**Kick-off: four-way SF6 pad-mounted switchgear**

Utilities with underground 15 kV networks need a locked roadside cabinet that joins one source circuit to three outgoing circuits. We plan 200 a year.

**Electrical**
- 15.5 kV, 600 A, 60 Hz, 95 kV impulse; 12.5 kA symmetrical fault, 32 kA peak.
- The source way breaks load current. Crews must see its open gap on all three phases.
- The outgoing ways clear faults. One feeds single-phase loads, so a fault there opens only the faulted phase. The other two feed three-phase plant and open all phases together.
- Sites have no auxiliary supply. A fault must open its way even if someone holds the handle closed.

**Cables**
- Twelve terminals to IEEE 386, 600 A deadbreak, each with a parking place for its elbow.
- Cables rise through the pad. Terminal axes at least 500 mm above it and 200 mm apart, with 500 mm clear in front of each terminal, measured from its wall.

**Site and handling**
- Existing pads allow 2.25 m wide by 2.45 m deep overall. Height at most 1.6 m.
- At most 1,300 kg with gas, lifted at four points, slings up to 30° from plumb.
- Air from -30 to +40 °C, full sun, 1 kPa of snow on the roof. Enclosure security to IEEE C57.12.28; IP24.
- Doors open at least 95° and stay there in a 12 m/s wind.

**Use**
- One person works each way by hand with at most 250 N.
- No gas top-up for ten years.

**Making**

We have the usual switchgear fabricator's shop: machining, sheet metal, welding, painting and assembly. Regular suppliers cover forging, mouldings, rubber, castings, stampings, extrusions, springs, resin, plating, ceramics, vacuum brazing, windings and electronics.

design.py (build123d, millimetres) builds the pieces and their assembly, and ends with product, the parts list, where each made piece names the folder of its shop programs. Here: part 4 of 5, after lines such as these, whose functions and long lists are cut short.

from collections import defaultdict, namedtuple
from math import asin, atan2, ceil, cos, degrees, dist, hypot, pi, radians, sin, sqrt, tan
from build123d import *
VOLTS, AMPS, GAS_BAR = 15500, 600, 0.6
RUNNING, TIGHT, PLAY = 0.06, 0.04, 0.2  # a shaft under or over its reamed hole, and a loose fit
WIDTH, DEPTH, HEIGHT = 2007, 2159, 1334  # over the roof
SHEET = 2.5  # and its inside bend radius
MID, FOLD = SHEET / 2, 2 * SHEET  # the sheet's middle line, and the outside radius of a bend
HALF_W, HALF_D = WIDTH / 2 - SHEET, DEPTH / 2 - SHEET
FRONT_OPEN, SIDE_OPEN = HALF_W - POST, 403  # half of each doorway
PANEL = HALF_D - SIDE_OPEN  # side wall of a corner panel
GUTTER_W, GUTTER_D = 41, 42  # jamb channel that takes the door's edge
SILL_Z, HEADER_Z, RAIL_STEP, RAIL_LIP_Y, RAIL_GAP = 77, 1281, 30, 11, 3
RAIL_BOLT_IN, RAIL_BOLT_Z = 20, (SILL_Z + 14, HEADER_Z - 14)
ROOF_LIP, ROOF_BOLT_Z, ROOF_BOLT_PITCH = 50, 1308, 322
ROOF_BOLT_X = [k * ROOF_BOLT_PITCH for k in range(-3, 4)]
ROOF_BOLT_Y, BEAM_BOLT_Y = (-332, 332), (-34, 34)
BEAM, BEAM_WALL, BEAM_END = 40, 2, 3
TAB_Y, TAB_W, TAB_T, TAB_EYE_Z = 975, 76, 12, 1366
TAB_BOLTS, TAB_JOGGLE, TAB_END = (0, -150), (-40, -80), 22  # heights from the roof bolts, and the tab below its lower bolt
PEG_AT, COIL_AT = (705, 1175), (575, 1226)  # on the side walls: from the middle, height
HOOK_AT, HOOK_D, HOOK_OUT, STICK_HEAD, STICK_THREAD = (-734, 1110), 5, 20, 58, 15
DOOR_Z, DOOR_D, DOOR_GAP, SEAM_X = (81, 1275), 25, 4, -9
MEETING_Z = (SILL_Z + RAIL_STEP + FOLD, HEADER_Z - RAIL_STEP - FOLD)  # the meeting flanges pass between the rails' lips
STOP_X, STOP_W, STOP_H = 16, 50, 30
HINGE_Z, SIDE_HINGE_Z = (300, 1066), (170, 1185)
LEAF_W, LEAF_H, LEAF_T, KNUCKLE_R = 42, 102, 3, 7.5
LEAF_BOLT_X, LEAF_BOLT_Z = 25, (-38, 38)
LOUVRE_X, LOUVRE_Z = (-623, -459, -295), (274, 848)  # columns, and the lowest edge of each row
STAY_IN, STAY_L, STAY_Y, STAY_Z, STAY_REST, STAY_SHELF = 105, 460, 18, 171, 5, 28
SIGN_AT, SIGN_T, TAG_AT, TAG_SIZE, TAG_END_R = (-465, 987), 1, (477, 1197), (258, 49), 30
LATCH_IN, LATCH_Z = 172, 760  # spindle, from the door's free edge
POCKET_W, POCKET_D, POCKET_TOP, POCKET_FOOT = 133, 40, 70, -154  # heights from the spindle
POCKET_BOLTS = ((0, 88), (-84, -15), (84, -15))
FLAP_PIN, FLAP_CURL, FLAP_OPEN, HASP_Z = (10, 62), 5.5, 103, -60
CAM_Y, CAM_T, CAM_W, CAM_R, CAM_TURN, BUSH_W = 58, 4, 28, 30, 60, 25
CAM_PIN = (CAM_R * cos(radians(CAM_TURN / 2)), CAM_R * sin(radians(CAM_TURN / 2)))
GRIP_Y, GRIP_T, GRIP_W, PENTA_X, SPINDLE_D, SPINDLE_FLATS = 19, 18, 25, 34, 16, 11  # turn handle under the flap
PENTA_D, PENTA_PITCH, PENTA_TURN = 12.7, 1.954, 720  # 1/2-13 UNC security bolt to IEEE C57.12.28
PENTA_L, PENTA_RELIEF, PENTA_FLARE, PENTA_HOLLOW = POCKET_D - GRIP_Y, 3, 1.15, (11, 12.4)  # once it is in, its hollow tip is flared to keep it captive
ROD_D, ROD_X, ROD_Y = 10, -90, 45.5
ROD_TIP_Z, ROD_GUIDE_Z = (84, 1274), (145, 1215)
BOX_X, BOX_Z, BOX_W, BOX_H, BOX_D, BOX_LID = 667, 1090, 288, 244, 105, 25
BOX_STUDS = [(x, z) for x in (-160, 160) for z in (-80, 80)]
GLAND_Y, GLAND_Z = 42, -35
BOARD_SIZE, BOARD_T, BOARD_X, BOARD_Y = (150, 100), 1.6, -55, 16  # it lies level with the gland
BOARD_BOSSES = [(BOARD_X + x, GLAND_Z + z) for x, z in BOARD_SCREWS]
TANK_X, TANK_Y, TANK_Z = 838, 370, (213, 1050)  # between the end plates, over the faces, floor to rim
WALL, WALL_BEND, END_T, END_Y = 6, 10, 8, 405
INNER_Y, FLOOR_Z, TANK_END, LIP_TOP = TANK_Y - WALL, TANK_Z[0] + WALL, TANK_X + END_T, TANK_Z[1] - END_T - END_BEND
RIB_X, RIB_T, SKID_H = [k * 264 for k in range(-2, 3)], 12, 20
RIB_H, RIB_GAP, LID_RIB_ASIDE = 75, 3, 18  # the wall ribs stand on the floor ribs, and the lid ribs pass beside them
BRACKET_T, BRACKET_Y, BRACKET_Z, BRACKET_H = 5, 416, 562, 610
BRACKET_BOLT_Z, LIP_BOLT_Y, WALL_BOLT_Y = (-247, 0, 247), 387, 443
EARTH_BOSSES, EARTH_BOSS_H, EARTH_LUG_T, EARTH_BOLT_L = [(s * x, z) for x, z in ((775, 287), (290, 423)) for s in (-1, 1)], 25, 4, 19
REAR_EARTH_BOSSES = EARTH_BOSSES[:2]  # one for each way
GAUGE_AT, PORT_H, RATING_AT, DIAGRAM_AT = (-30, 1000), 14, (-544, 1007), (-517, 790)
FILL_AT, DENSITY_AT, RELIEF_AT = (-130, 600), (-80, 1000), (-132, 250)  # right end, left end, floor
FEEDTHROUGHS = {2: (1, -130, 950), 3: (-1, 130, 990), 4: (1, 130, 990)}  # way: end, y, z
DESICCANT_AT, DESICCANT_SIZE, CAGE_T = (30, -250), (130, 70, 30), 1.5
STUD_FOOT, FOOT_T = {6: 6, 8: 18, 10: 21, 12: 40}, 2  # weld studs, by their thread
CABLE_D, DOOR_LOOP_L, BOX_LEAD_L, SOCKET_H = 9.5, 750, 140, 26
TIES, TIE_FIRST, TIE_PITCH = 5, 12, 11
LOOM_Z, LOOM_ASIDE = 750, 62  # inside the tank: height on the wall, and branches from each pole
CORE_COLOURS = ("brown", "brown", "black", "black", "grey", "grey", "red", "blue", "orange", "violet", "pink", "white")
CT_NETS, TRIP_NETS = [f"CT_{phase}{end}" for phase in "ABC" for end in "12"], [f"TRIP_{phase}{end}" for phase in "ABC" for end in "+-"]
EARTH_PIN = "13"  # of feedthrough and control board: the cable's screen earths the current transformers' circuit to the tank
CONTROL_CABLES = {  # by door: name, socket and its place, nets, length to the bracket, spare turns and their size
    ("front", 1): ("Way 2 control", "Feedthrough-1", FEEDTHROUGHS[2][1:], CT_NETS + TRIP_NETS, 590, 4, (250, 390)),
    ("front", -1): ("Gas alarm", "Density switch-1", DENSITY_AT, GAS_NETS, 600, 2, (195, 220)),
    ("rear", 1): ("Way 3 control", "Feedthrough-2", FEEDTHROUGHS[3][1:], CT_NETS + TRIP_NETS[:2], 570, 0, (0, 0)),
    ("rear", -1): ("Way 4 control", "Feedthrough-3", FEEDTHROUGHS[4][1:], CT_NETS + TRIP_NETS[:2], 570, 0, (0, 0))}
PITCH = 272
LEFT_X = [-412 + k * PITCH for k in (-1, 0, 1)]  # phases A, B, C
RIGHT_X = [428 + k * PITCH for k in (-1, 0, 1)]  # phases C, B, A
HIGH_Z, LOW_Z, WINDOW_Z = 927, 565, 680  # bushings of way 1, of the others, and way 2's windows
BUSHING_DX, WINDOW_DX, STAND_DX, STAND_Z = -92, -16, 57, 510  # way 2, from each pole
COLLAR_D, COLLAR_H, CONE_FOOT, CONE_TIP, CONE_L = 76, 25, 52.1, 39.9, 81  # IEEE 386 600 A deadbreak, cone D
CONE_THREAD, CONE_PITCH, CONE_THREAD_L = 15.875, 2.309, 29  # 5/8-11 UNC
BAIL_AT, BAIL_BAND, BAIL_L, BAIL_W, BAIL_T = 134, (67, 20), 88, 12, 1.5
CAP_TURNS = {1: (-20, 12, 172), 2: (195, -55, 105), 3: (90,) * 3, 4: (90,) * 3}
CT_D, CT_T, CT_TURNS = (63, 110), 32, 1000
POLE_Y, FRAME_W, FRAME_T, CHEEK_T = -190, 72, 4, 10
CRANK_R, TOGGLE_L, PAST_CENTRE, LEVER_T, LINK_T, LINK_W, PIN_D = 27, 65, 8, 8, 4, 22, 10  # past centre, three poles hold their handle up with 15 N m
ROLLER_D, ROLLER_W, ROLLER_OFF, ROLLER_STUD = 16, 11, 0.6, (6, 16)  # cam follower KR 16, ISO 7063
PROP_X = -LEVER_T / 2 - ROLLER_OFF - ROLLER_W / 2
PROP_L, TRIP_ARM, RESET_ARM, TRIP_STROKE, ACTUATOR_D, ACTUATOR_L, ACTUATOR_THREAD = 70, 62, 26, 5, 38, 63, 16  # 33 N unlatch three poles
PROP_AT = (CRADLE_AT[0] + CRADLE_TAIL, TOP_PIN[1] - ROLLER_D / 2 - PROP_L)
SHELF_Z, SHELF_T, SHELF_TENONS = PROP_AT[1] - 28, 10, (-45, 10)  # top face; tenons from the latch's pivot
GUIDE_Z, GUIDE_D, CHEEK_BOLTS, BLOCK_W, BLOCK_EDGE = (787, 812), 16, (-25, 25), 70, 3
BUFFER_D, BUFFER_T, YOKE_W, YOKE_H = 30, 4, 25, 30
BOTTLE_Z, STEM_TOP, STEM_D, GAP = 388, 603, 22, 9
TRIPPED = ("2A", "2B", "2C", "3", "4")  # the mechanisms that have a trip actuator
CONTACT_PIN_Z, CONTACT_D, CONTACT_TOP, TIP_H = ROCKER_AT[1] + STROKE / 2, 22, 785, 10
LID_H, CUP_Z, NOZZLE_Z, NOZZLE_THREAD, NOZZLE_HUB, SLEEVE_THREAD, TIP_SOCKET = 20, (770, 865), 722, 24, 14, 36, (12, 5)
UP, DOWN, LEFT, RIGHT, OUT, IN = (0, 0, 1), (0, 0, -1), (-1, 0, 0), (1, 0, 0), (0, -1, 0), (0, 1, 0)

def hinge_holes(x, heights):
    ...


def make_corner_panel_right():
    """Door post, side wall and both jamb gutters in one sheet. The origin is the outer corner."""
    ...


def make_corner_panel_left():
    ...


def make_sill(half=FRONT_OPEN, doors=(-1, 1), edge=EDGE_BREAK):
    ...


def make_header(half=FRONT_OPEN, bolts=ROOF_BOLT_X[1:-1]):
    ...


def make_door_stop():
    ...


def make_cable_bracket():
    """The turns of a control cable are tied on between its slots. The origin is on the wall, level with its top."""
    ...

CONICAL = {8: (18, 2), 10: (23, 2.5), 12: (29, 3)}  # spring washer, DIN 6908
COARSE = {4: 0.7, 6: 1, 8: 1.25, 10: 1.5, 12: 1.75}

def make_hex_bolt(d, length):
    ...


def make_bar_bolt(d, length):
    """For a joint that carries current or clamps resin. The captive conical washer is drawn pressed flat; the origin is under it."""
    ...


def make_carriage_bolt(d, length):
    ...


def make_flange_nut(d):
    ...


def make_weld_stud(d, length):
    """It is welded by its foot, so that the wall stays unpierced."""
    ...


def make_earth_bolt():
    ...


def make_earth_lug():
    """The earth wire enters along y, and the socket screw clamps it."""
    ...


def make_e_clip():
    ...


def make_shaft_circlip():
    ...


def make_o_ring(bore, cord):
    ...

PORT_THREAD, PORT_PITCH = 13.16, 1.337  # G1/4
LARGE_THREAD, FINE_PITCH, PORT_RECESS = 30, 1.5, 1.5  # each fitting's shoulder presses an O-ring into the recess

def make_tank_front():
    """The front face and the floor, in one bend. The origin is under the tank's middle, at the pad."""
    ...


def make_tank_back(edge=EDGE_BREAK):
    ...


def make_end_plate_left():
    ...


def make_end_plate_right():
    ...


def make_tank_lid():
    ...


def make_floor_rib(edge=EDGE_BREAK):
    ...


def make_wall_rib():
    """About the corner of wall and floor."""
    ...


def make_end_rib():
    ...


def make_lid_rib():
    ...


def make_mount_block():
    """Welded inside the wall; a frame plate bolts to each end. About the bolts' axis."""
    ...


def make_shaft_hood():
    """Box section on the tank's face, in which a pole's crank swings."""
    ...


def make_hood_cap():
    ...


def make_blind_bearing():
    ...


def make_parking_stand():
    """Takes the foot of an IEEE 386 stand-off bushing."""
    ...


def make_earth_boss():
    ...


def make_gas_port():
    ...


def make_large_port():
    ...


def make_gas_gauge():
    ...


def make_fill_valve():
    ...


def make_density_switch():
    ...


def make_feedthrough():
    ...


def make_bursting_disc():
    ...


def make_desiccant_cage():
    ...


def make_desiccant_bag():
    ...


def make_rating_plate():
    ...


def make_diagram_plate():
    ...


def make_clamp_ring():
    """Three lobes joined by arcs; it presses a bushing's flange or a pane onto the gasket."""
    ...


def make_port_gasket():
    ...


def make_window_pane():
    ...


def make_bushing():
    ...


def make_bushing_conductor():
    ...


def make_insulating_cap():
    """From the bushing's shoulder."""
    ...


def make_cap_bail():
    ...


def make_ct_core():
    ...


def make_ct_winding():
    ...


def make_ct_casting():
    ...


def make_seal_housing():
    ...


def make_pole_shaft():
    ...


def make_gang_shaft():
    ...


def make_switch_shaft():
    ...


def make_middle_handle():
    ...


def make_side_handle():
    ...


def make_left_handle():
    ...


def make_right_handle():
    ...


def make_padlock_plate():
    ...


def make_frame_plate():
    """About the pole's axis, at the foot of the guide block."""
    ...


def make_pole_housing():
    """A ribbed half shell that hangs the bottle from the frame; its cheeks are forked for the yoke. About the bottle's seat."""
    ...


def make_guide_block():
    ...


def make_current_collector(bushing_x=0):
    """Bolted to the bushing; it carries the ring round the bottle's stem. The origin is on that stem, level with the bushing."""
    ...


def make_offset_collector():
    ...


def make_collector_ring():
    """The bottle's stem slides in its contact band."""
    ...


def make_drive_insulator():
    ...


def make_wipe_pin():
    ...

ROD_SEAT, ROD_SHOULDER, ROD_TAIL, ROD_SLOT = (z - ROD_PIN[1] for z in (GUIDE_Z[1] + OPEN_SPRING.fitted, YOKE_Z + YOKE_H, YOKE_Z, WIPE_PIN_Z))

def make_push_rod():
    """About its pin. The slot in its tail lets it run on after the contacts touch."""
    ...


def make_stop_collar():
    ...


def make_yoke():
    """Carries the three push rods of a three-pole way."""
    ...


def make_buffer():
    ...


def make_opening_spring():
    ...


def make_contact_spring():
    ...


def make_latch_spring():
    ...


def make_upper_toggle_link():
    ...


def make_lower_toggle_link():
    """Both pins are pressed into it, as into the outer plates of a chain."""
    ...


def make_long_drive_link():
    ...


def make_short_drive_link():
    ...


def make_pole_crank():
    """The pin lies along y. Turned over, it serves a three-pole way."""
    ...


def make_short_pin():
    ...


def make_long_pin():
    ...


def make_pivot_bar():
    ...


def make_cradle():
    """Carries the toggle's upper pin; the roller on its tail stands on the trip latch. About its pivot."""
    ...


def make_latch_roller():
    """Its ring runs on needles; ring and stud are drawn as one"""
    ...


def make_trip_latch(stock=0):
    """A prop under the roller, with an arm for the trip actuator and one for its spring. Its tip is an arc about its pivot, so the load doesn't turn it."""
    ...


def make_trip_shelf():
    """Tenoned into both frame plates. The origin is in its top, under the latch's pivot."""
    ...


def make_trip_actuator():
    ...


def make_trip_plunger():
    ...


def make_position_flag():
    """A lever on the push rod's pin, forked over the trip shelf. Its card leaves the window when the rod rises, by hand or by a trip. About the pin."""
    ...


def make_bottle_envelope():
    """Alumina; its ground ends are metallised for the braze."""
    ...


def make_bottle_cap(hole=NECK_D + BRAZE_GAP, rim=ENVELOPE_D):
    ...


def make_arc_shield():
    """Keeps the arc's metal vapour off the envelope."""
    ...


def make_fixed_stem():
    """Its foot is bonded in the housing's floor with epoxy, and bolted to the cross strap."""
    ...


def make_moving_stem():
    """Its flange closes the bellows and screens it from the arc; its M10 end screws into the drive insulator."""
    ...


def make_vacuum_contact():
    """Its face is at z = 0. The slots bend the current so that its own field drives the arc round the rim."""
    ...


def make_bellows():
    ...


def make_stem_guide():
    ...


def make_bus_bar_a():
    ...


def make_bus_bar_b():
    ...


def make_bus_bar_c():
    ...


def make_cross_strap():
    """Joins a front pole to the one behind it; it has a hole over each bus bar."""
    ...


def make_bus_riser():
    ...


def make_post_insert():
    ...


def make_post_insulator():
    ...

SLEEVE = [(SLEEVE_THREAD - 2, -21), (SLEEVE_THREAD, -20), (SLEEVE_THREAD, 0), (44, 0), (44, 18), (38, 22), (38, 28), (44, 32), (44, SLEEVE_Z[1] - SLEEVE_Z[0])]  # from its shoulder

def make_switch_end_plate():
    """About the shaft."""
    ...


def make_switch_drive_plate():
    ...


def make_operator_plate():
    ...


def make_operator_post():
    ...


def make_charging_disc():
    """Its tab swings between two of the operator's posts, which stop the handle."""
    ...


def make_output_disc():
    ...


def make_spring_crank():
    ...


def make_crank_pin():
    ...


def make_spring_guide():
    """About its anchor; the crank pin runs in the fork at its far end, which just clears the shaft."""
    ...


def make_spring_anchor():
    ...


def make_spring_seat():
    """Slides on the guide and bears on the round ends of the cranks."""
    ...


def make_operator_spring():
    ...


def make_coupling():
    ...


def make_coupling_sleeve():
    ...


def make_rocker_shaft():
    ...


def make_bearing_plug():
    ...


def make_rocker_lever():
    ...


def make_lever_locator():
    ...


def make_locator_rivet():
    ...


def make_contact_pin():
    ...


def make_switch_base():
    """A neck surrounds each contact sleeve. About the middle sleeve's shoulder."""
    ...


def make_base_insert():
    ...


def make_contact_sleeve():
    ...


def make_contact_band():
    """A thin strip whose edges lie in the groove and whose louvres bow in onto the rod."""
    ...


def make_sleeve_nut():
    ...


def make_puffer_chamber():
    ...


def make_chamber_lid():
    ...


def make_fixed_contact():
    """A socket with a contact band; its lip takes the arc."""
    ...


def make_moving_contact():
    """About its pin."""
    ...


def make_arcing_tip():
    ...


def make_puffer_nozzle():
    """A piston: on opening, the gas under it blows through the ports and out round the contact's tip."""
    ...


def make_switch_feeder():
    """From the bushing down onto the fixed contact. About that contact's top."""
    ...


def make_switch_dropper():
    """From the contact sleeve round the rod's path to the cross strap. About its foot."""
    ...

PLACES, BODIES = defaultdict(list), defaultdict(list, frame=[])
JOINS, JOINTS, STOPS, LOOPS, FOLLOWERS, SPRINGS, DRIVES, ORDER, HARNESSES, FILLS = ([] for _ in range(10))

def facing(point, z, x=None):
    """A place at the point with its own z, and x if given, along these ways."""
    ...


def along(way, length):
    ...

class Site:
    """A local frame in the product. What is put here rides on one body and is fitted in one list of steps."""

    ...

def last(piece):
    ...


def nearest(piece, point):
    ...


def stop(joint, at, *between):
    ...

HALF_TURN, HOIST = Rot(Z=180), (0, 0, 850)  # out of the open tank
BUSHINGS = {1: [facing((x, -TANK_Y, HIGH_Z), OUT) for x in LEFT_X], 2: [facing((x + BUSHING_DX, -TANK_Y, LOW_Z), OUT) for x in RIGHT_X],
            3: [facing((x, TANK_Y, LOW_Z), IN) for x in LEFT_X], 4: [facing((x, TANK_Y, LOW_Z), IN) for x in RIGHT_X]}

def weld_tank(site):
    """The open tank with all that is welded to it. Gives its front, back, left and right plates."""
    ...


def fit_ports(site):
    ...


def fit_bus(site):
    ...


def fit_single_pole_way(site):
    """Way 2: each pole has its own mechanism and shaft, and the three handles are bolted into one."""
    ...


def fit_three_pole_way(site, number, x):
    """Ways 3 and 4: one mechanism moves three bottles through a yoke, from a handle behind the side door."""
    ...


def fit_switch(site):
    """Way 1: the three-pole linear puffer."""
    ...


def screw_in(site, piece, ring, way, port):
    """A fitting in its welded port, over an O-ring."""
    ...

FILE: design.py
def wire_way(site, number):
    """Sleeved PTFE wires along the earthed wall, from the feedthrough to each current transformer and trip actuator."""
    end, y, z = FEEDTHROUGHS[number]
    socket = screw_in(site, "Feedthrough", "Large port O-ring", (end, 0, 0), (end * TANK_END, y, z))
    wall, s = (site, end) if number == 2 else (site.at(HALF_TURN), -end)
    ends, holds, runs, wires = {}, {}, [], []

    def at(x, y, z):
        return wall.point((s * x, y, z))

    def lead(first, second, *points):
        length = 5 * ceil(sum(map(dist, points, points[1:])) / 5)
        runs.append({"via": [first, length, *(at(*p) for p in points[1:-1]), second], "cover": "sleeve", "dressed": True})

    def fasten(name, copy, point, way):
        holds[name] = {"by": "glue", "on": copy, "at": at(*point), "along": wall.way(way)}
        return point

    def connect(name, copy, point, out, nets):
        ends[name] = {"on": copy, "by": "solder", "at": at(*point), "out": list(out), "row": list(IN), "pitch": 2}
        for k, net in enumerate(nets, 1):
            pin = (CT_NETS + TRIP_NETS).index(net)
            wires.append([net, f"socket.{pin + 1}", f"{name}.{k}", f"AWG20 PTFE {CORE_COLOURS[pin]}", AMPS / CT_TURNS])

    pins, corner, loom_y, ct_y = (TANK_END + PORT_H - 13, -abs(y), z), TANK_X - 30, 4 - INNER_Y, CT_T / 2 - INNER_Y
    ends["socket"] = {"on": socket, "by": "solder", "at": at(*pins), "out": wall.way((-s, 0, 0)), "row": list(UP), "pitch": 2, "fitted_in_place": True}
    plate = "Tank front-1" if number == 2 else "Tank back-1"
    start, before = "corner", fasten("corner", plate, (corner - 30, loom_y, LOOM_Z), (-s, 0, 0))
    side = fasten("end plate", last("End plate right" if end > 0 else "End plate left"), (TANK_X - 4, loom_y + 110, LOOM_Z), OUT)
    lead("socket", "end plate", pins, (corner, *pins[1:]), (side[0], side[1] + 30, LOOM_Z), side)
    lead("end plate", start, side, (side[0], side[1] - 50, LOOM_Z), (corner, loom_y, LOOM_Z), before)
    for phase, letter in enumerate("ABC"):
        k = phase if end < 0 else 2 - phase
        x, hold = abs((LEFT_X if end < 0 else RIGHT_X)[k]), f"pole {letter}"
        here, branch = fasten(hold, plate, (x - LOOM_ASIDE, loom_y, LOOM_Z), (-s, 0, 0)), x - LOOM_ASIDE - 30
        lead(start, hold, before, here)
        start, before = hold, here
        ct = (x + BUSHING_DX * (number == 2), ct_y, LOW_Z + CT_D[1] / 2 - 3)
        connect(f"CT {letter}", f"CT winding-{3 * (number - 2) + k + 1}", ct, UP, CT_NETS[2 * phase:][:2])
        lead(hold, f"CT {letter}", here, (branch, loom_y, LOOM_Z - 10), (branch, ct_y, ct[2] + 35), (ct[0], ct_y, ct[2] + 20), ct)
        if number == 2 or phase == 1:
            coil, over = (x + s * PROP_X, PROP_AT[0] - TRIP_ARM, SHELF_Z - SHELF_T - ACTUATOR_L), sum(GUIDE_Z) / 2
            connect(f"trip {letter}", f"Trip actuator-{k + 1 if number == 2 else number + 1}", coil, DOWN, TRIP_NETS[2 * phase * (number == 2):][:2])
            clip, wide = (x - FRAME_W / 2 - FRAME_T - 2, loom_y + 70, over), x - LOOM_ASIDE
            fasten(f"frame {letter}", nearest("Frame plate", at(*clip)), clip, IN)
            lead(hold, f"frame {letter}", here, (branch, loom_y + 10, LOOM_Z + 5), (clip[0], clip[1] - 20, over), clip)
            lead(f"frame {letter}", f"trip {letter}", clip, (clip[0], clip[1] + 20, over), (wide, clip[1] + 45, over), (wide, coil[1] + 35, over),
                 (coil[0], coil[1] + 35, coil[2] - 34), (*coil[:2], coil[2] - 22), coil)
    HARNESSES.append({"name": f"Way {number} loom", "after": socket, "ends": ends, "holds": holds, "runs": runs, "wires": wires})


def close_tank(site, plates):
    site.put("Desiccant bag", Pos(*DESICCANT_AT, FLOOR_Z), [(0, DESICCANT_SIZE[1], 0), HOIST], rests=plates[0])
    top = site.at(Pos(0, 0, TANK_Z[1])).aside()
    lid = top.put("Tank lid", weld=plates)
    top.put_all("Lid rib", [Pos(x + LID_RIB_ASIDE, 0, 0) for x in RIB_X], DOWN, weld=lid)
    site.bring("lid", top, UP, RIB_H + 10)
    FILLS.append({"in": plates[0], "of": "SF6 gas", "litres": 950})
    screw_in(site, "Gas gauge", "Gas port O-ring", OUT, (GAUGE_AT[0], -TANK_Y, GAUGE_AT[1]))
    screw_in(site, "Fill valve", "Gas port O-ring", RIGHT, (TANK_END, *FILL_AT))
    screw_in(site, "Density switch", "Gas port O-ring", LEFT, (-TANK_END, *DENSITY_AT))
    screw_in(site, "Bursting disc", "Large port O-ring", DOWN, (*RELIEF_AT, TANK_Z[0]))
    seats = [Vector(x, -TANK_Y - EARTH_BOSS_H, z) for x, z in EARTH_BOSSES]
    site.fix("Earth lug", OUT, seats[:1])
    site.fix("Earth bolt", OUT, [seats[0] + along(OUT, EARTH_LUG_T), *seats[1:]])
    site.fix("Earth bolt", IN, [(x, TANK_Y + EARTH_BOSS_H, z) for x, z in REAR_EARTH_BOSSES])
    for piece, (x, z) in (("Rating plate", RATING_AT), ("Diagram plate", DIAGRAM_AT)):
        site.put(piece, Pos(x, -TANK_Y, z), OUT, glue=plates[0])
    for number, places in BUSHINGS.items():
        for place, angle in zip(places, CAP_TURNS[number]):
            cap = site.at(place * Pos(0, 0, COLLAR_H) * Rot(Z=angle))
            bail = [cap.copy("Cap bail", Pos(0, 0, BAIL_AT))] if number <= 2 else []  # the rear caps hold by their studs alone
            cap.step([cap.copy("Insulating cap", Rot(Z=180 * (angle > 90))), *bail], UP, CONE_L + 10)


FACES = {"front": Pos(0, -HALF_D, 0), "rear": HALF_TURN * Pos(0, -HALF_D, 0),
         "right side": Rot(Z=90) * Pos(0, -HALF_W, 0), "left side": Rot(Z=-90) * Pos(0, -HALF_W, 0)}

def build_walls(site):
    for name in ("front", "rear"):
        face = site.at(FACES[name])
        frame = face.aside()
        right = frame.put("Corner panel right", Pos(HALF_W, 0, 0))
        sill = frame.put("Sill", way=OUT, travel=50, weld=right)
        left = frame.put("Corner panel left", Pos(-HALF_W, 0, 0), IN, 50, weld=sill)
        header = frame.put("Header", Pos(0, 0, HEADER_Z), OUT, 50, weld=[left, right])
        frame.put("Door stop", Pos(STOP_X, 0, SILL_Z + RAIL_STEP), weld=sill)
        frame.put("Door stop", Pos(STOP_X, 0, HEADER_Z - RAIL_STEP) * Rot(Y=180), DOWN, weld=header)
        for s, panel in ((1, right), (-1, left)):
            if name == "front":
                frame.fix("Peg", (-s, 0, 0), [(s * (HALF_W - SHEET), HALF_D - PEG_AT[0], PEG_AT[1])], weld=panel)
            frame.put("Cable bracket", Pos(s * (HALF_W - SHEET), HALF_D - COIL_AT[0], COIL_AT[1]) * Rot(Z=90 * s), (-s, 0, 0), weld=panel)
        face.bring(f"{name} frame", frame, OUT, PANEL + 100)
        for s in (-1, 1):
            face.put("Tank bracket", Pos(s * TANK_END, HALF_D - BRACKET_Y, BRACKET_Z) * Rot(Y=90 - 90 * s), OUT, 400)
            for x, y, way, grip in ((TANK_X, LIP_BOLT_Y, -s, END_T), (HALF_W, WALL_BOLT_Y, s, SHEET)):
                face.bolt("Carriage bolt M12x35", "Flange nut M12", (way, 0, 0), [(s * x, HALF_D - y, BRACKET_Z + z) for z in BRACKET_BOLT_Z], grip + BRACKET_T,
                          nut_reach=[(-5 * way, 0, 0), (0, 0, HEIGHT)])
    for name in ("right side", "left side"):
        face = site.at(FACES[name])
        face.put("Side sill", way=OUT, travel=50)
        face.put("Side header", Pos(0, 0, HEADER_Z), OUT, 50)
        face.bolt("Carriage bolt M8x20", "Flange nut M8", OUT, [(s * (SIDE_OPEN - RAIL_BOLT_IN), GUTTER_D - FOLD, z) for s in (-1, 1) for z in RAIL_BOLT_Z], FOLD)


def weld_latch(latch, name, door):
    """The pocket with its handle, security bolt and flap, bolted into the door on the bench."""
    latch.put_all("Rod guide", [Pos(ROD_X, SHEET, z - LATCH_Z) * Rot(Y=180 * (z < LATCH_Z)) for z in ROD_GUIDE_Z], IN, weld=door)
    case = latch.aside()
    pocket = case.put("Latch pocket")
    case.fix("Latch bush", IN, [(0, POCKET_D, 0)], weld=pocket)
    case.put("Padlock lug", Pos(0.5, POCKET_D - SHEET, HASP_Z), OUT, 50, weld=pocket)
    cheeks = [case.put("Latch cheek right", way=RIGHT, weld=pocket), case.put("Latch cheek left", way=LEFT, weld=pocket)]
    spindle = case.joint(f"{name} latch", "hinge", (0, 0, 0), OUT, [0, CAM_TURN], after={f"{name} security bolt": PENTA_TURN})
    grip = spindle.aside()
    handle = grip.put("Latch handle", Pos(0, GRIP_Y, 0), OUT, weld=grip.put("Latch spindle", facing((0, GRIP_Y, 0), IN) * Rot(Z=CAM_TURN / 2)))
    case.bring(f"{name} latch handle", grip, OUT, 80)
    bolt = spindle.joint(f"{name} security bolt", "screw", (PENTA_X, GRIP_Y, 0), OUT, [0, PENTA_TURN], pitch=PENTA_PITCH)  # reached under the lifted flap
    stop(bolt, PENTA_TURN, *bolt.fix("Penta bolt", OUT, [(PENTA_X, GRIP_Y, 0)], 45), handle)
    cover = case.aside()
    flap = cover.joint(f"{name} flap", "hinge", (0, *FLAP_PIN), LEFT, [0, FLAP_OPEN], holds_by="hand")
    flap.put("Padlock lug", Pos(-3.5, POCKET_D - SHEET, HASP_Z), IN, weld=flap.put("Latch flap", Pos(0, *FLAP_PIN)))
    cover.fix("Flap pin", RIGHT, [(-POCKET_W / 2, *FLAP_PIN)], POCKET_W + 5, weld=cheeks)
    case.bring(f"{name} flap", cover, OUT, 50)
    latch.bring(f"{name} pocket", case, [(0, 0, 28), (0, 70, 0)])
    latch.bolt("Carriage bolt M8x20", "Flange nut M8", OUT, [(x, 0, z) for x, z in POCKET_BOLTS], FOLD)


def fit_lock(latch, name):
    """Rods and cam, with the door hung."""
    spindle = latch.at(body=f"{name} latch")
    for way, piece, guide_z in ((-1, "Lower latch rod", ROD_GUIDE_Z[0]), (1, "Upper latch rod", ROD_GUIDE_Z[1])):
        hook = (-way * CAM_PIN[0], ROD_Y, way * CAM_PIN[1])
        rod = spindle.joint(f"{name} {piece.lower()}", "hinge", hook, OUT)
        round_spindle = [(0, 38, 0), (-50, 0, 0), (0, -16, 0)] if way < 0 else [(0, 22, 0)]
        rod.put(piece, Pos(*hook), [(0, 0, -way * 70), *round_spindle, (0, 0, HEIGHT)])
        latch.pin(rod, latch, (ROD_X, ROD_Y, guide_z - LATCH_Z), OUT, type="slot", along=list(UP))
    cam = spindle.put("Latch cam", facing((0, CAM_Y, 0), IN) * Rot(Z=CAM_TURN / 2), IN, 20)
    for end in (0, CAM_TURN):
        stop(spindle, end, cam, last("Latch bush"))
    spindle.fix("Flange nut M10", IN, [(0, CAM_Y + CAM_T, 0)], 15)


def fit_control(door, side, plate, board):
    box = door.at(Pos(side * BOX_X, SHEET + FOOT_T, BOX_Z))
    box.fix("Weld stud M8x20", IN, [(x, -FOOT_T, z) for x, z in BOX_STUDS], weld=plate)
    box.put("Control box right" if side > 0 else "Control box left", way=IN)
    box.fix("Flange nut M8", IN, [(x, 5, z) for x, z in BOX_STUDS])
    box.fix("Cable gland", (side, 0, 0), [(side * BOX_W / 2, GLAND_Y, GLAND_Z)], 12)
    box.put(board, facing((side * BOARD_X, BOARD_Y, GLAND_Z), IN, (side, 0, 0)), IN, BOX_D)
    box.fix("Board screw", IN, [(side * x, BOARD_Y + BOARD_T, z) for x, z in BOARD_BOSSES])


def lay_control_cable(face, name, side, board):
    """From the tank's end, through a coil of spare length on the side wall, to the control box on the nearest door."""
    title, socket, (y, z), nets, lead, turns, (wide, high) = CONTROL_CABLES[name, side]
    coil_y, coil_z, box_y = HALF_D - COIL_AT[0], COIL_AT[1] + CABLE_D / 2 + PLAY, SHEET + FOOT_T

    def at(x, y, z):
        return face.point((side * x, y, z))

    outward, holds, run = face.way((side, 0, 0)), {}, ["tank", lead, at(HALF_W - 75, HALF_D - SIDE_OPEN + 20, coil_z - 70)]
    for k in range(turns + 1):
        x, drop = HALF_W - SHEET - TIE_FIRST - (TIES - k - 0.5) * TIE_PITCH, high * (1 - 0.1 * (k % 3))
        holds[f"coil {k}"] = {"tie": f"Cable bracket-{2 * (name == 'rear') + (side < 0) + 1}", "at": at(x, coil_y, coil_z), "along": face.way(OUT)}
        run.append(f"coil {k}")
        if k < turns:
            run.append(round(pi * (wide + drop) / 2, -1))
            run += [at(x + TIE_PITCH * a / 360, coil_y - wide / 2 * sin(radians(a)), coil_z - drop / 2 * (1 - cos(radians(a)))) for a in range(45, 360, 45)]
    holds["gland"] = {"by": last("Cable gland"), "at": at(BOX_X + BOX_W / 2 + 20, box_y + GLAND_Y, BOX_Z + GLAND_Z), "along": face.way((-side, 0, 0))}
    plug, earth = ("M23 16", [["GND", EARTH_PIN, EARTH_PIN, "screen", 0]]) if board == "Control board" else ("M23 12", [])
    HARNESSES.append({
        "name": title, "after": last("Flange nut M8"), "holds": holds,
        "ends": {"tank": {"on": socket, "by": plug, "at": at(TANK_END + PORT_H + SOCKET_H, HALF_D - abs(y), z), "out": outward, "exit": list(UP)},
                 "board": {"board": last(board), "ref": "J1", "fitted_in_place": True}},
        "runs": [[*run, DOOR_LOOP_L, at(HALF_W - 90, 240, BOX_Z - 90), "gland", BOX_LEAD_L, "board"]],
        "cables": [{"kind": "12x0.5 screened cable", "d": CABLE_D, "from": "tank", "to": "board",
                    "cores": [[net, str(k + 1), str(k + 1), CORE_COLOURS[k], AMPS / CT_TURNS] for k, net in enumerate(nets)] + earth}]})


def hang_door(site, name, side, piece):
    """Side 1 is hinged on the right and carries the latch; side -1 is the louvred door that it holds shut."""
    face, single = site.at(FACES[name]), piece == "Side door"
    board = "Alarm board" if (name, side) == ("front", -1) else "Control board"
    half, heights = (SIDE_OPEN, SIDE_HINGE_Z) if single else (FRONT_OPEN, HINGE_Z)
    x, title = side * (half - DOOR_GAP / 2), f"{name} door" if single else f"{name} {piece.lower()}"
    after = {f"{name} security bolt": PENTA_TURN, f"{name} latch": CAM_TURN, **({f"{name} right door": 90} if side < 0 else {})}
    hung = face.joint(title, "hinge", (x, -KNUCKLE_R, 0), (0, 0, side), [0, 179 if single else 180], after=after)  # a side door ends just short of a lifting tab's lower bolt
    door, leaf = hung.aside(), "Hinge leaf right" if side > 0 else "Hinge leaf left"
    plate = door.put(piece, Pos(x, 0, 0))
    stay_x = x - side * (STAY_IN + STAY_L / 2)
    rail = door.put("Stay rail", Pos(stay_x, SHEET, STAY_Z), IN, weld=plate)
    spindle = Pos(LATCH_IN + (DOOR_GAP - half if single else SEAM_X + DOOR_GAP / 2), 0, LATCH_Z)
    if side > 0:
        weld_latch(door.at(spindle), name, plate)
    else:
        door.put("Astragal", Pos(SEAM_X - DOOR_GAP / 2 - SHEET, 0, MEETING_Z[0] + STOP_H), IN, weld=plate)
        door.put("Louvre baffle", Pos(LOUVRE_X[1], SHEET, LOUVRE_Z[0]), IN, weld=plate)
    if not single:
        fit_control(door, side, plate, board)
    door.put("Door stay", Pos(stay_x, STAY_Y, STAY_Z + STAY_REST), UP, 30, rests=rail)
    if name == "front":
        sign, (u, z) = ("Door tag", TAG_AT) if side > 0 else ("Door sign", SIGN_AT)
        door.put(sign, Pos(u, 0, z), OUT, glue=plate)

    def bolt_leaves(part, s):
        part.bolt("Carriage bolt M8x20", "Flange nut M8", OUT, [(u, -LEAF_T, z) for u, z in hinge_holes(x + s * LEAF_BOLT_X, heights)], LEAF_T + SHEET)

    for z in heights:
        hinge = door.at(Pos(x, -KNUCKLE_R, z))
        hinge.put(leaf, Rot(Y=180), OUT)
        fixed = hinge.at(body=face.body)
        fixed.put("Hinge pin", travel=LEAF_H + 5, weld=fixed.put(leaf, way=OUT))
    bolt_leaves(door, -side)
    face.bring(title, door, OUT, 160)
    bolt_leaves(face, side)
    if side > 0:
        fit_lock(hung.at(spindle), name)
    if not single:
        lay_control_cable(face, name, side, board)
        hung.put("Control lid", Pos(side * BOX_X, SHEET + FOOT_T + BOX_D, BOX_Z), IN)


def fit_roof(site):
    wall = site.at(Pos(HALF_W - SHEET, *HOOK_AT))
    hook, stick = wall.put("Tool hook", way=LEFT, weld="Corner panel right-1"), wall.at(Pos(-HOOK_OUT, 0, 0)).aside()
    stick.put("Stick rod", Pos(0, 0, -STICK_HEAD))
    stick.put("Flange nut M10", facing((0, 0, -STICK_HEAD), DOWN))
    stick.put("Stick head", rests=hook)
    wall.bring("hook stick", stick, [(0, 0, 14), (0, -40, 0), (-60, 0, 0), (0, 0, 800)])
    beam = site.aside()
    tube_copy = beam.put("Roof beam", Pos(0, 0, HEIGHT - SHEET - BEAM / 2))
    for name in ("right side", "left side"):
        beam.at(FACES[name]).put("Beam end", Pos(0, SHEET, ROOF_BOLT_Z), OUT, weld=tube_copy)
    site.bring("roof beam", beam, UP, 60)
    site.put("Roof", Pos(0, 0, HEIGHT), UP, 60)
    below = (0, 0, 20 - ROOF_BOLT_Z)
    for name, frame in FACES.items():
        face = site.at(frame)
        if name in ("front", "rear"):
            face.bolt("Carriage bolt M8x20", "Flange nut M8", OUT, [(x, -SHEET, ROOF_BOLT_Z) for x in ROOF_BOLT_X], FOLD, nut_reach=[(0, 140, 0), below])
            continue
        face.bolt("Carriage bolt M8x20", "Flange nut M8", OUT, [(x, -SHEET, ROOF_BOLT_Z) for x in ROOF_BOLT_Y], FOLD, nut_reach=[(0, 55, 0), below])
        face.bolt("Carriage bolt M8x20", "Flange nut M8", OUT, [(x, -SHEET, ROOF_BOLT_Z) for x in BEAM_BOLT_Y], FOLD + BEAM_END, nut_reach=[(0, 55, 0), below])
        face.put_all("Lifting tab", [Pos(s * TAB_Y, -SHEET, ROOF_BOLT_Z) for s in (-1, 1)], OUT)
        for z, lip in zip(TAB_BOLTS, (SHEET, 0)):
            face.bolt("Carriage bolt M8x30", "Flange nut M8", OUT, [(s * TAB_Y, -lip - TAB_T, ROOF_BOLT_Z + z) for s in (-1, 1)], TAB_T + lip + SHEET,
                      nut_reach=[(0, 0, below[2] - z), (0, 55, 0)])


def lay_out():
    site = Site()
    plates = weld_tank(site)
    fit_ports(site)
    fit_bus(site)
    fit_single_pole_way(site)
    fit_switch(site)
    fit_three_pole_way(site, 3, LEFT_X[1])
    fit_three_pole_way(site, 4, RIGHT_X[1])
    for number in FEEDTHROUGHS:
        wire_way(site, number)
    close_tank(site, plates)
    build_walls(site)
    for name in ("front", "rear"):
        hang_door(site, name, -1, "Left door")
        hang_door(site, name, 1, "Right door")
    for name in ("right side", "left side"):
        hang_door(site, name, 1, "Side door")
    fit_roof(site)


def interrupters(cradle, handle):
    """A setting of all cradles and handles of ways 2 to 4."""
    return {f"way {pole} cradle": cradle for pole in TRIPPED} | {f"way {way} handle": handle for way in "234"}


def locks(part, value):
    """A setting of that part of the lock on each door that has a handle behind it."""
    return {f"{door} {part}": value for door in ("front", "left side", "right side")}


def copies(name, piece):
    return [place * piece for place in PLACES[name]]


# ---------------------------------------------------------------- Materials and bought parts

GREEN, GREY = "#44564c paint", "#c3c6c4 paint"
MADE = {
    ("mild steel S235", GREEN): "Corner panel right, Corner panel left, Sill, Side sill, Header, Side header, Door stop, Roof, Roof beam, Beam end, Lifting tab, "
                                "Astragal, Louvre baffle, Stay rail, Rod guide, Latch pocket, Latch cheek right, "
                                "Latch cheek left, Latch bush, Latch flap, Padlock lug, Cable bracket",
    ("steel DC01", GREEN): "Right door, Left door, Side door",
    ("stainless steel 304", GREEN): "Hinge leaf right, Hinge leaf left",
    ("stainless steel 304", GREY): "Tank front, Tank back, End plate left, End plate right, Tank lid, Floor rib, Shaft hood, Hood cap, Blind bearing, "
                                   "Parking stand, Gas port, Large port",
    ("stainless steel 304", "stainless steel"): "Tank bracket, Hinge pin, Door stay, Flap pin, Door tag, Rating plate, Wall rib, End rib, Lid rib, Mount block, Earth boss, "
                                                "Desiccant cage, Clamp ring, Left handle, Middle handle, Right handle, "
                                                "Side handle, Padlock plate, Penta bolt, Tool hook, Stick rod",
    ("stainless steel 17-4PH", "stainless steel"): "Pole shaft, Gang shaft, Switch shaft",
    ("mild steel S235", "zinc steel"): "Latch spindle, Latch handle, Latch cam, Upper latch rod, Lower latch rod, Frame plate, Trip shelf, Stop collar, Yoke, "
                                       "Switch end plate, Switch drive plate, Operator plate, Operator post",
    ("steel C45", "blackened steel"): "Push rod, Upper toggle link, Lower toggle link, Long drive link, Short drive link, Pole crank, Cradle, Trip latch, "
                                      "Charging disc, Output disc, Spring crank, Spring guide, Spring seat",
    ("alloy steel 42CrMo4", "blackened steel"): "Short pin, Long pin, Contact pin, Pivot bar, Spring anchor, Coupling sleeve",
    ("cast steel", "blackened steel"): "Stick head",
    ("spring steel", "steel"): "Opening spring, Contact spring, Latch spring, Operator spring",
    ("brass C360", "brass"): "Guide block, Post insert, Base insert, Sleeve nut, Bearing plug",
    ("brass CC754S", "bronze"): "Seal housing",
    ("copper ETP", "copper"): "Bus bar A, Bus bar B, Bus bar C, Cross strap, Bus riser, Contact sleeve, "
                              "Current collector, Offset collector, Collector ring, Switch feeder, Switch dropper",
    ("copper ETP", "silver"): "Moving contact",
    ("copper CuCr1Zr", "silver"): "Fixed contact",
    ("tungsten-copper contact", "steel"): "Arcing tip",
    ("copper OFHC", "copper"): "Fixed stem, Moving stem",
    ("copper-chromium contact", "copper"): "Vacuum contact",
    ("stainless steel 304L", "stainless steel"): "Bottle cap, Arc shield, Stem guide",
    ("stainless steel 316L", "stainless steel"): "Bellows",
    ("ceramic Al2O3", "white"): "Bottle envelope",
    ("aluminium 6101-T6", "aluminium"): "Bushing conductor",
    ("aluminium 5052-H32", "black paint"): "Door sign, Diagram plate",
    ("cast epoxy", "#26242a plastic"): "Bushing, CT casting",
    ("cast epoxy", "#6e2a22 plastic"): "Pole housing, Post insulator, Switch base, Chamber lid, Coupling",
    ("G10 laminate", "#b9c48f plastic"): "Drive insulator, Rocker lever, Lever locator",
    ("pultruded GRP", "#b9c48f plastic"): "Rocker shaft",
    ("grain-oriented electrical steel", "steel"): "CT core",
    ("copper winding", "copper"): "CT winding",
    ("PC", "clear"): "Window pane, Puffer chamber",
    ("PC", "#c0281e plastic"): "Position flag",
    ("PTFE", "white plastic"): "Puffer nozzle",
    ("rubber EPDM", "black rubber"): "Port gasket",
    ("rubber FKM", "black rubber"): "Buffer",  # a dead rubber, so that the opened contacts don't bounce back
    ("FR4", "green plastic"): "Control board, Alarm board",
}


def thread(male, d, z0, z1, pitch=None, x=0):
    return {"male": male, "d": d, "pitch": pitch or COARSE[d], "from": [x, 0, z0], "to": [x, 0, z1]}


def box_threads(side):
    gland = {**thread(False, 20, 0, 0, 1.5), "from": [side * BOX_W / 2, GLAND_Y, GLAND_Z], "to": [side * (BOX_W / 2 - 4), GLAND_Y, GLAND_Z]}
    return [gland, *({**thread(False, 4, 0, 0), "from": [side * x, BOARD_Y, z], "to": [side * x, 5, z]} for x, z in BOARD_BOSSES)]


def unit(name, material, finish, grams, *threads):
    return {"bought": name, "material": material, "finish": finish, "grams": grams, **({"threads": list(threads)} if threads else {})}


def stainless(name, grams, *threads):
    return unit(name, "stainless steel 304", "stainless steel", grams, *threads)


MADE_THREADS = {
    "Penta bolt": [thread(True, PENTA_D, -PENTA_L, -PENTA_RELIEF, PENTA_PITCH)],
    "Push rod": [thread(True, 12, ROD_TAIL, ROD_SHOULDER)],
    "Moving stem": [thread(True, 10, STEM_TOP - BOTTLE_Z + 18, STEM_TOP - BOTTLE_Z)],
    "Drive insulator": [thread(False, 10, 0, 20)],
    "Stick rod": [thread(True, ROD_D, STICK_THREAD, -STICK_THREAD)],
    "Stick head": [thread(False, ROD_D, -STICK_HEAD, STICK_THREAD + 1 - STICK_HEAD)],
    "Stop collar": [thread(False, 12, 0, YOKE_H)],
    "Yoke": [thread(False, 12, 0, YOKE_H, x=k * PITCH) for k in (-1, 0, 1)],
    "Contact sleeve": [thread(True, SLEEVE_THREAD, SLEEVE[0][1], -3, FINE_PITCH)],
    "Sleeve nut": [thread(False, SLEEVE_THREAD, 0, 12, FINE_PITCH)],
    "Moving contact": [thread(True, NOZZLE_THREAD, NOZZLE_Z - CONTACT_PIN_Z + NOZZLE_HUB, NOZZLE_Z - CONTACT_PIN_Z, FINE_PITCH)],
    "Puffer nozzle": [thread(False, NOZZLE_THREAD, 0, NOZZLE_HUB, FINE_PITCH)],
}
PORT_STUB, LARGE_STUB = thread(True, PORT_THREAD, 0, -11, PORT_PITCH), thread(True, LARGE_THREAD, 0, -13, FINE_PITCH)
BOX_NAME = "glass-polyester enclosure 288 x 244 x 130, NEMA 4X"
ACTUATOR_NAME, CAP_NAME = "tubular push solenoid actuator 38 x 63, 12 ohm, 45 N at 5 mm on a 24 V pulse", "600 A deadbreak insulating cap, 15 kV, IEEE 386"
BOUGHT = {
    "Bolt M8x20": {"bought": "ISO4017 M8x20"},  # set with threadlocker, like the collars, stems, sleeve nuts and actuators in the tank
    **{f"Bar bolt M{d}x{l}": unit(f"hexagon bolt M{d} x {l}, 8.8, with captive conical spring washer, DIN 6900-5", "steel", "zinc steel", grams, thread(True, d, 0, CONICAL[d][1] - l))
       for d, l, grams in ((8, 30, 19), (8, 60, 30), (10, 30, 33), (12, 25, 47), (12, 30, 50), (12, 90, 94))},
    **{f"Carriage bolt M{d}x{l}": stainless(f"carriage bolt M{d} x {l}, short neck, A2", grams, thread(True, d, -2.4, -l)) for d, l, grams in ((8, 20, 13), (8, 25, 15), (8, 30, 17), (12, 35, 45))},
    **{f"Flange nut M{d}": stainless(f"serrated flange nut M{d}, DIN 6923, A2", grams, thread(False, d, 0, d)) for d, grams in ((6, 3.5), (8, 8), (10, 12), (12, 21))},
    **{f"Weld stud M{d}x{l}": stainless(f"weld stud with foot M{d} x {l}, A2", grams, thread(True, d, FOOT_T, l)) for d, l, grams in ((8, 20, 10), (8, 40, 16), (10, 35, 22), (12, 18, 32))},
    "Stop pin": stainless("weld pin 6 x 20, A2", 4),
    "Peg": stainless("weld pin with foot 8 x 40, A2", 19),
    "Board screw": {"bought": "ISO4762 M4x10"},
    "Wipe pin": unit("slotted spring pin ISO 8752 4 x 30, heavy duty, 11.24 kN", "spring steel", "oiled spring steel", 1.77),
    "Latch roller": unit("cam follower KR 16, ISO 7063", "hardened steel", "steel", 19, thread(True, ROLLER_STUD[0], -LEVER_T, -ROLLER_STUD[1])),
    "E-clip": {"bought": "DIN6799 8"},
    "Shaft O-ring": {"bought": "ORING 16x2.5"},
    "Face O-ring": {"bought": "ORING 33x2.5"},
    "Gas port O-ring": {"bought": "ORING 13x2"},
    "Large port O-ring": {"bought": "ORING 30x2"},
    "Shaft circlip": unit("shaft circlip DIN 471 20 x 1.2, groove 19 x 1.3", "spring steel", "blackened steel", 1.3),
    "Crank pin": unit("hardened dowel pin ISO 8734 12 x 40", "hardened steel", "steel", 35),
    "Earth bolt": stainless("hexagon bolt 1/2-13 x 3/4 with captive washer", 50, thread(True, PENTA_D, 0, -EARTH_BOLT_L, PENTA_PITCH)),
    "Earth lug": unit("one-hole screw lug for earth wire to 70 mm2, 1/2 inch bolt", "tinned bronze", "zinc steel", 110),
    "Locator rivet": unit("nylon drive rivet 5 x 12", "PA6", "white plastic", 0.4),
    "Control box right": unit(BOX_NAME, "SMC", "#c9c6cc plastic", 1900, *box_threads(1)),
    "Control box left": unit(BOX_NAME, "SMC", "#c9c6cc plastic", 1900, *box_threads(-1)),
    "Control lid": unit(BOX_NAME, "SMC", "#c9c6cc plastic", 750),
    "Cable gland": unit("cable gland M20 x 1.5 for 10 mm cable", "PA6", "light grey plastic", 14, thread(True, 20, 0, -9, 1.5)),
    "Gas gauge": stainless("back-entry SF6 pressure gauge 63, 0 to 1 bar, G1/4", 160, PORT_STUB),
    "Fill valve": unit("self-sealing SF6 fill valve with cap, G1/4", "brass", "brass", 110, PORT_STUB),
    "Density switch": stainless("SF6 density switch, 0.4 bar, G1/4", 170, PORT_STUB),
    "Feedthrough": stainless("hermetic 16-pin feedthrough socket M30 x 1.5, one pin bonded to its body", 150, LARGE_STUB),
    "Bursting disc": stainless("bursting disc 1.5 bar in holder M30 x 1.5", 110, LARGE_STUB),
    "Desiccant bag": unit("molecular sieve bag 200 g", "fabric", "white fabric", 200),
    "Insulating cap": unit(CAP_NAME, "rubber EPDM", "black rubber", 900, thread(True, CONE_THREAD, CONE_L, CONE_L - 22, CONE_PITCH)),
    "Cap bail": stainless(CAP_NAME, 75),
    "Trip actuator": unit(ACTUATOR_NAME, "steel", "zinc steel", 450, thread(True, ACTUATOR_THREAD, 0, SHELF_T, FINE_PITCH)),
    "Trip plunger": unit(ACTUATOR_NAME, "steel", "steel", 35),
    "Contact band": unit("louvred contact band for a 22 mm rod, 800 A", "beryllium copper", "silver", 2.2) | {"flexible": True},
}
PIECES = {name: {"folder": name.lower().replace(" ", "_"), "material": material, "finish": finish, **({"threads": MADE_THREADS[name]} if name in MADE_THREADS else {})}
          for (material, finish), names in MADE.items() for name in names.split(", ")} | BOUGHT
PIECES["Penta bolt"]["set"] = True


if __name__ == "__main__":
    lay_out()
    assembly = Compound(children=[
        *copies("Tank front", make_tank_front()),  # Tank front
        *copies("Tank back", make_tank_back()),  # Tank back
        *copies("End plate left", make_end_plate_left()),  # End plate left
        *copies("End plate right", make_end_plate_right()),  # End plate right
        *copies("Floor rib", make_floor_rib()),  # Floor rib
        *copies("Weld stud M12x18", make_weld_stud(12, 18)),  # Weld stud M12x18
        *copies("Wall rib", make_wall_rib()),  # Wall rib
        *copies("End rib", make_end_rib()),  # End rib
        *copies("Mount block", make_mount_block()),  # Mount block
        *copies("Shaft hood", make_shaft_hood()),  # Shaft hood
        *copies("Hood cap", make_hood_cap()),  # Hood cap
        *copies("Blind bearing", make_blind_bearing()),  # Blind bearing
        *copies("Weld stud M8x40", make_weld_stud(8, 40)),  # Weld stud M8x40
        *copies("Stop pin", make_weld_stud(6, 20)),  # Stop pin
        *copies("Weld stud M10x35", make_weld_stud(10, 35)),  # Weld stud M10x35
        *copies("Parking stand", make_parking_stand()),  # Parking stand
        *copies("Earth boss", make_earth_boss()),  # Earth boss
        *copies("Gas port", make_gas_port()),  # Gas port
        *copies("Large port", make_large_port()),  # Large port
        *copies("Desiccant cage", make_desiccant_cage()),  # Desiccant cage
        *copies("Port gasket", make_port_gasket()),  # Port gasket
        *copies("Bushing conductor", make_bushing_conductor()),  # Bushing conductor
        *copies("Bushing", make_bushing()),  # Bushing
        *copies("Clamp ring", make_clamp_ring()),  # Clamp ring
        *copies("Flange nut M10", make_flange_nut(10)),  # Flange nut M10
        *copies("CT core", make_ct_core()),  # CT core
        *copies("CT winding", make_ct_winding()),  # CT winding
        *copies("CT casting", make_ct_casting()),  # CT casting
        *copies("Window pane", make_window_pane()),  # Window pane
        *copies("Post insulator", make_post_insulator()),  # Post insulator
        *copies("Post insert", make_post_insert()),  # Post insert
        *copies("Bus bar A", make_bus_bar_a()),  # Bus bar A
        *copies("Bus riser", make_bus_riser()),  # Bus riser
        *copies("Bar bolt M12x25", make_bar_bolt(12, 25)),  # Bar bolt M12x25
        *copies("Bus bar B", make_bus_bar_b()),  # Bus bar B
        *copies("Bus bar C", make_bus_bar_c()),  # Bus bar C
        *copies("Cross strap", make_cross_strap()),  # Cross strap
        *copies("Bar bolt M12x90", make_bar_bolt(12, 90)),  # Bar bolt M12x90
        *copies("Stop collar", make_stop_collar()),  # Stop collar
        *copies("Buffer", make_buffer()),  # Buffer
        *copies("Guide block", make_guide_block()),  # Guide block
        *copies("Opening spring", make_opening_spring()),  # Opening spring
        *copies("Push rod", make_push_rod()),  # Push rod
        *copies("Contact spring", make_contact_spring()),  # Contact spring
        *copies("Drive insulator", make_drive_insulator()),  # Drive insulator
        *copies("Wipe pin", make_wipe_pin()),  # Wipe pin
        *copies("Current collector", make_current_collector()),  # Current collector
        *copies("Offset collector", make_offset_collector()),  # Offset collector
        *copies("Collector ring", make_collector_ring()),  # Collector ring
        *copies("Contact band", make_contact_band()),  # Contact band
        *copies("Bottle envelope", make_bottle_envelope()),  # Bottle envelope
        *copies("Bottle cap", make_bottle_cap()),  # Bottle cap
        *copies("Arc shield", make_arc_shield()),  # Arc shield
        *copies("Fixed stem", make_fixed_stem()),  # Fixed stem
        *copies("Moving stem", make_moving_stem()),  # Moving stem
        *copies("Vacuum contact", make_vacuum_contact()),  # Vacuum contact
        *copies("Bellows", make_bellows()),  # Bellows
        *copies("Stem guide", make_stem_guide()),  # Stem guide
        *copies("Lower toggle link", make_lower_toggle_link()),  # Lower toggle link
        *copies("Position flag", make_position_flag()),  # Position flag
        *copies("Long pin", make_long_pin()),  # Long pin
        *copies("E-clip", make_e_clip()),  # E-clip
        *copies("Upper toggle link", make_upper_toggle_link()),  # Upper toggle link
        *copies("Long drive link", make_long_drive_link()),  # Long drive link
        *copies("Pole crank", make_pole_crank()),  # Pole crank
        *copies("Short pin", make_short_pin()),  # Short pin
        *copies("Cradle", make_cradle()),  # Cradle
        *copies("Latch roller", make_latch_roller()),  # Latch roller
        *copies("Flange nut M6", make_flange_nut(6)),  # Flange nut M6
        *copies("Pivot bar", make_pivot_bar()),  # Pivot bar
        *copies("Trip latch", make_trip_latch()),  # Trip latch
        *copies("Latch spring", make_latch_spring()),  # Latch spring
        *copies("Trip shelf", make_trip_shelf()),  # Trip shelf
        *copies("Trip actuator", make_trip_actuator()),  # Trip actuator
        *copies("Trip plunger", make_trip_plunger()),  # Trip plunger
        *copies("Frame plate", make_frame_plate()),  # Frame plate
        *copies("Pole housing", make_pole_housing()),  # Pole housing
        *copies("Bolt M8x20", make_hex_bolt(8, 20)),  # Bolt M8x20
        *copies("Bar bolt M12x30", make_bar_bolt(12, 30)),  # Bar bolt M12x30
        *copies("Flange nut M12", make_flange_nut(12)),  # Flange nut M12
        *copies("Pole shaft", make_pole_shaft()),  # Pole shaft
        *copies("Shaft circlip", make_shaft_circlip()),  # Shaft circlip
        *copies("Shaft O-ring", make_o_ring(16, 2.5)),  # Shaft O-ring
        *copies("Face O-ring", make_o_ring(33, 2.5)),  # Face O-ring
        *copies("Seal housing", make_seal_housing()),  # Seal housing
        *copies("Flange nut M8", make_flange_nut(8)),  # Flange nut M8
        *copies("Padlock plate", make_padlock_plate()),  # Padlock plate
        *copies("Left handle", make_left_handle()),  # Left handle
        *copies("Middle handle", make_middle_handle()),  # Middle handle
        *copies("Right handle", make_right_handle()),  # Right handle
        *copies("Carriage bolt M8x25", make_carriage_bolt(8, 25)),  # Carriage bolt M8x25
        *copies("Contact sleeve", make_contact_sleeve()),  # Contact sleeve
        *copies("Base insert", make_base_insert()),  # Base insert
        *copies("Switch base", make_switch_base()),  # Switch base
        *copies("Switch dropper", make_switch_dropper()),  # Switch dropper
        *copies("Sleeve nut", make_sleeve_nut()),  # Sleeve nut
        *copies("Moving contact", make_moving_contact()),  # Moving contact
        *copies("Arcing tip", make_arcing_tip()),  # Arcing tip
        *copies("Puffer nozzle", make_puffer_nozzle()),  # Puffer nozzle
        *copies("Puffer chamber", make_puffer_chamber()),  # Puffer chamber
        *copies("Fixed contact", make_fixed_contact()),  # Fixed contact
        *copies("Chamber lid", make_chamber_lid()),  # Chamber lid
        *copies("Rocker shaft", make_rocker_shaft()),  # Rocker shaft
        *copies("Rocker lever", make_rocker_lever()),  # Rocker lever
        *copies("Lever locator", make_lever_locator()),  # Lever locator
        *copies("Locator rivet", make_locator_rivet()),  # Locator rivet
        *copies("Coupling", make_coupling()),  # Coupling
        *copies("Bearing plug", make_bearing_plug()),  # Bearing plug
        *copies("Contact pin", make_contact_pin()),  # Contact pin
        *copies("Switch end plate", make_switch_end_plate()),  # Switch end plate
        *copies("Switch drive plate", make_switch_drive_plate()),  # Switch drive plate
        *copies("Coupling sleeve", make_coupling_sleeve()),  # Coupling sleeve
        *copies("Output disc", make_output_disc()),  # Output disc
        *copies("Bar bolt M8x30", make_bar_bolt(8, 30)),  # Bar bolt M8x30

        *copies("Spring crank", make_spring_crank()),  # Spring crank
        *copies("Spring guide", make_spring_guide()),  # Spring guide
        *copies("Spring anchor", make_spring_anchor()),  # Spring anchor
        *copies("Spring seat", make_spring_seat()),  # Spring seat
        *copies("Operator spring", make_operator_spring()),  # Operator spring
        *copies("Crank pin", make_crank_pin()),  # Crank pin
        *copies("Charging disc", make_charging_disc()),  # Charging disc
        *copies("Operator post", make_operator_post()),  # Operator post
        *copies("Operator plate", make_operator_plate()),  # Operator plate
        *copies("Bar bolt M8x60", make_bar_bolt(8, 60)),  # Bar bolt M8x60
        *copies("Bar bolt M10x30", make_bar_bolt(10, 30)),  # Bar bolt M10x30
        *copies("Switch feeder", make_switch_feeder()),  # Switch feeder
        *copies("Switch shaft", make_switch_shaft()),  # Switch shaft
        *copies("Side handle", make_side_handle()),  # Side handle
        *copies("Yoke", make_yoke()),  # Yoke
        *copies("Short drive link", make_short_drive_link()),  # Short drive link
        *copies("Gang shaft", make_gang_shaft()),  # Gang shaft
        *copies("Large port O-ring", make_o_ring(30, 2)),  # Large port O-ring
        *copies("Feedthrough", make_feedthrough()),  # Feedthrough
        *copies("Desiccant bag", make_desiccant_bag()),  # Desiccant bag
        *copies("Tank lid", make_tank_lid()),  # Tank lid
        *copies("Lid rib", make_lid_rib()),  # Lid rib
        *copies("Gas port O-ring", make_o_ring(13, 2)),  # Gas port O-ring
        *copies("Gas gauge", make_gas_gauge()),  # Gas gauge
        *copies("Fill valve", make_fill_valve()),  # Fill valve
        *copies("Density switch", make_density_switch()),  # Density switch
        *copies("Bursting disc", make_bursting_disc()),  # Bursting disc
        *copies("Earth bolt", make_earth_bolt()),  # Earth bolt
        *copies("Earth lug", make_earth_lug()),  # Earth lug
        *copies("Rating plate", make_rating_plate()),  # Rating plate
        *copies("Diagram plate", make_diagram_plate()),  # Diagram plate
        *copies("Insulating cap", make_insulating_cap()),  # Insulating cap
        *copies("Cap bail", make_cap_bail()),  # Cap bail
        *copies("Corner panel right", make_corner_panel_right()),  # Corner panel right
        *copies("Sill", make_sill()),  # Sill
        *copies("Corner panel left", make_corner_panel_left()),  # Corner panel left
        *copies("Header", make_header()),  # Header
        *copies("Door stop", make_door_stop()),  # Door stop
        *copies("Peg", make_weld_stud(8, 40)),  # Peg
        *copies("Cable bracket", make_cable_bracket()),  # Cable bracket
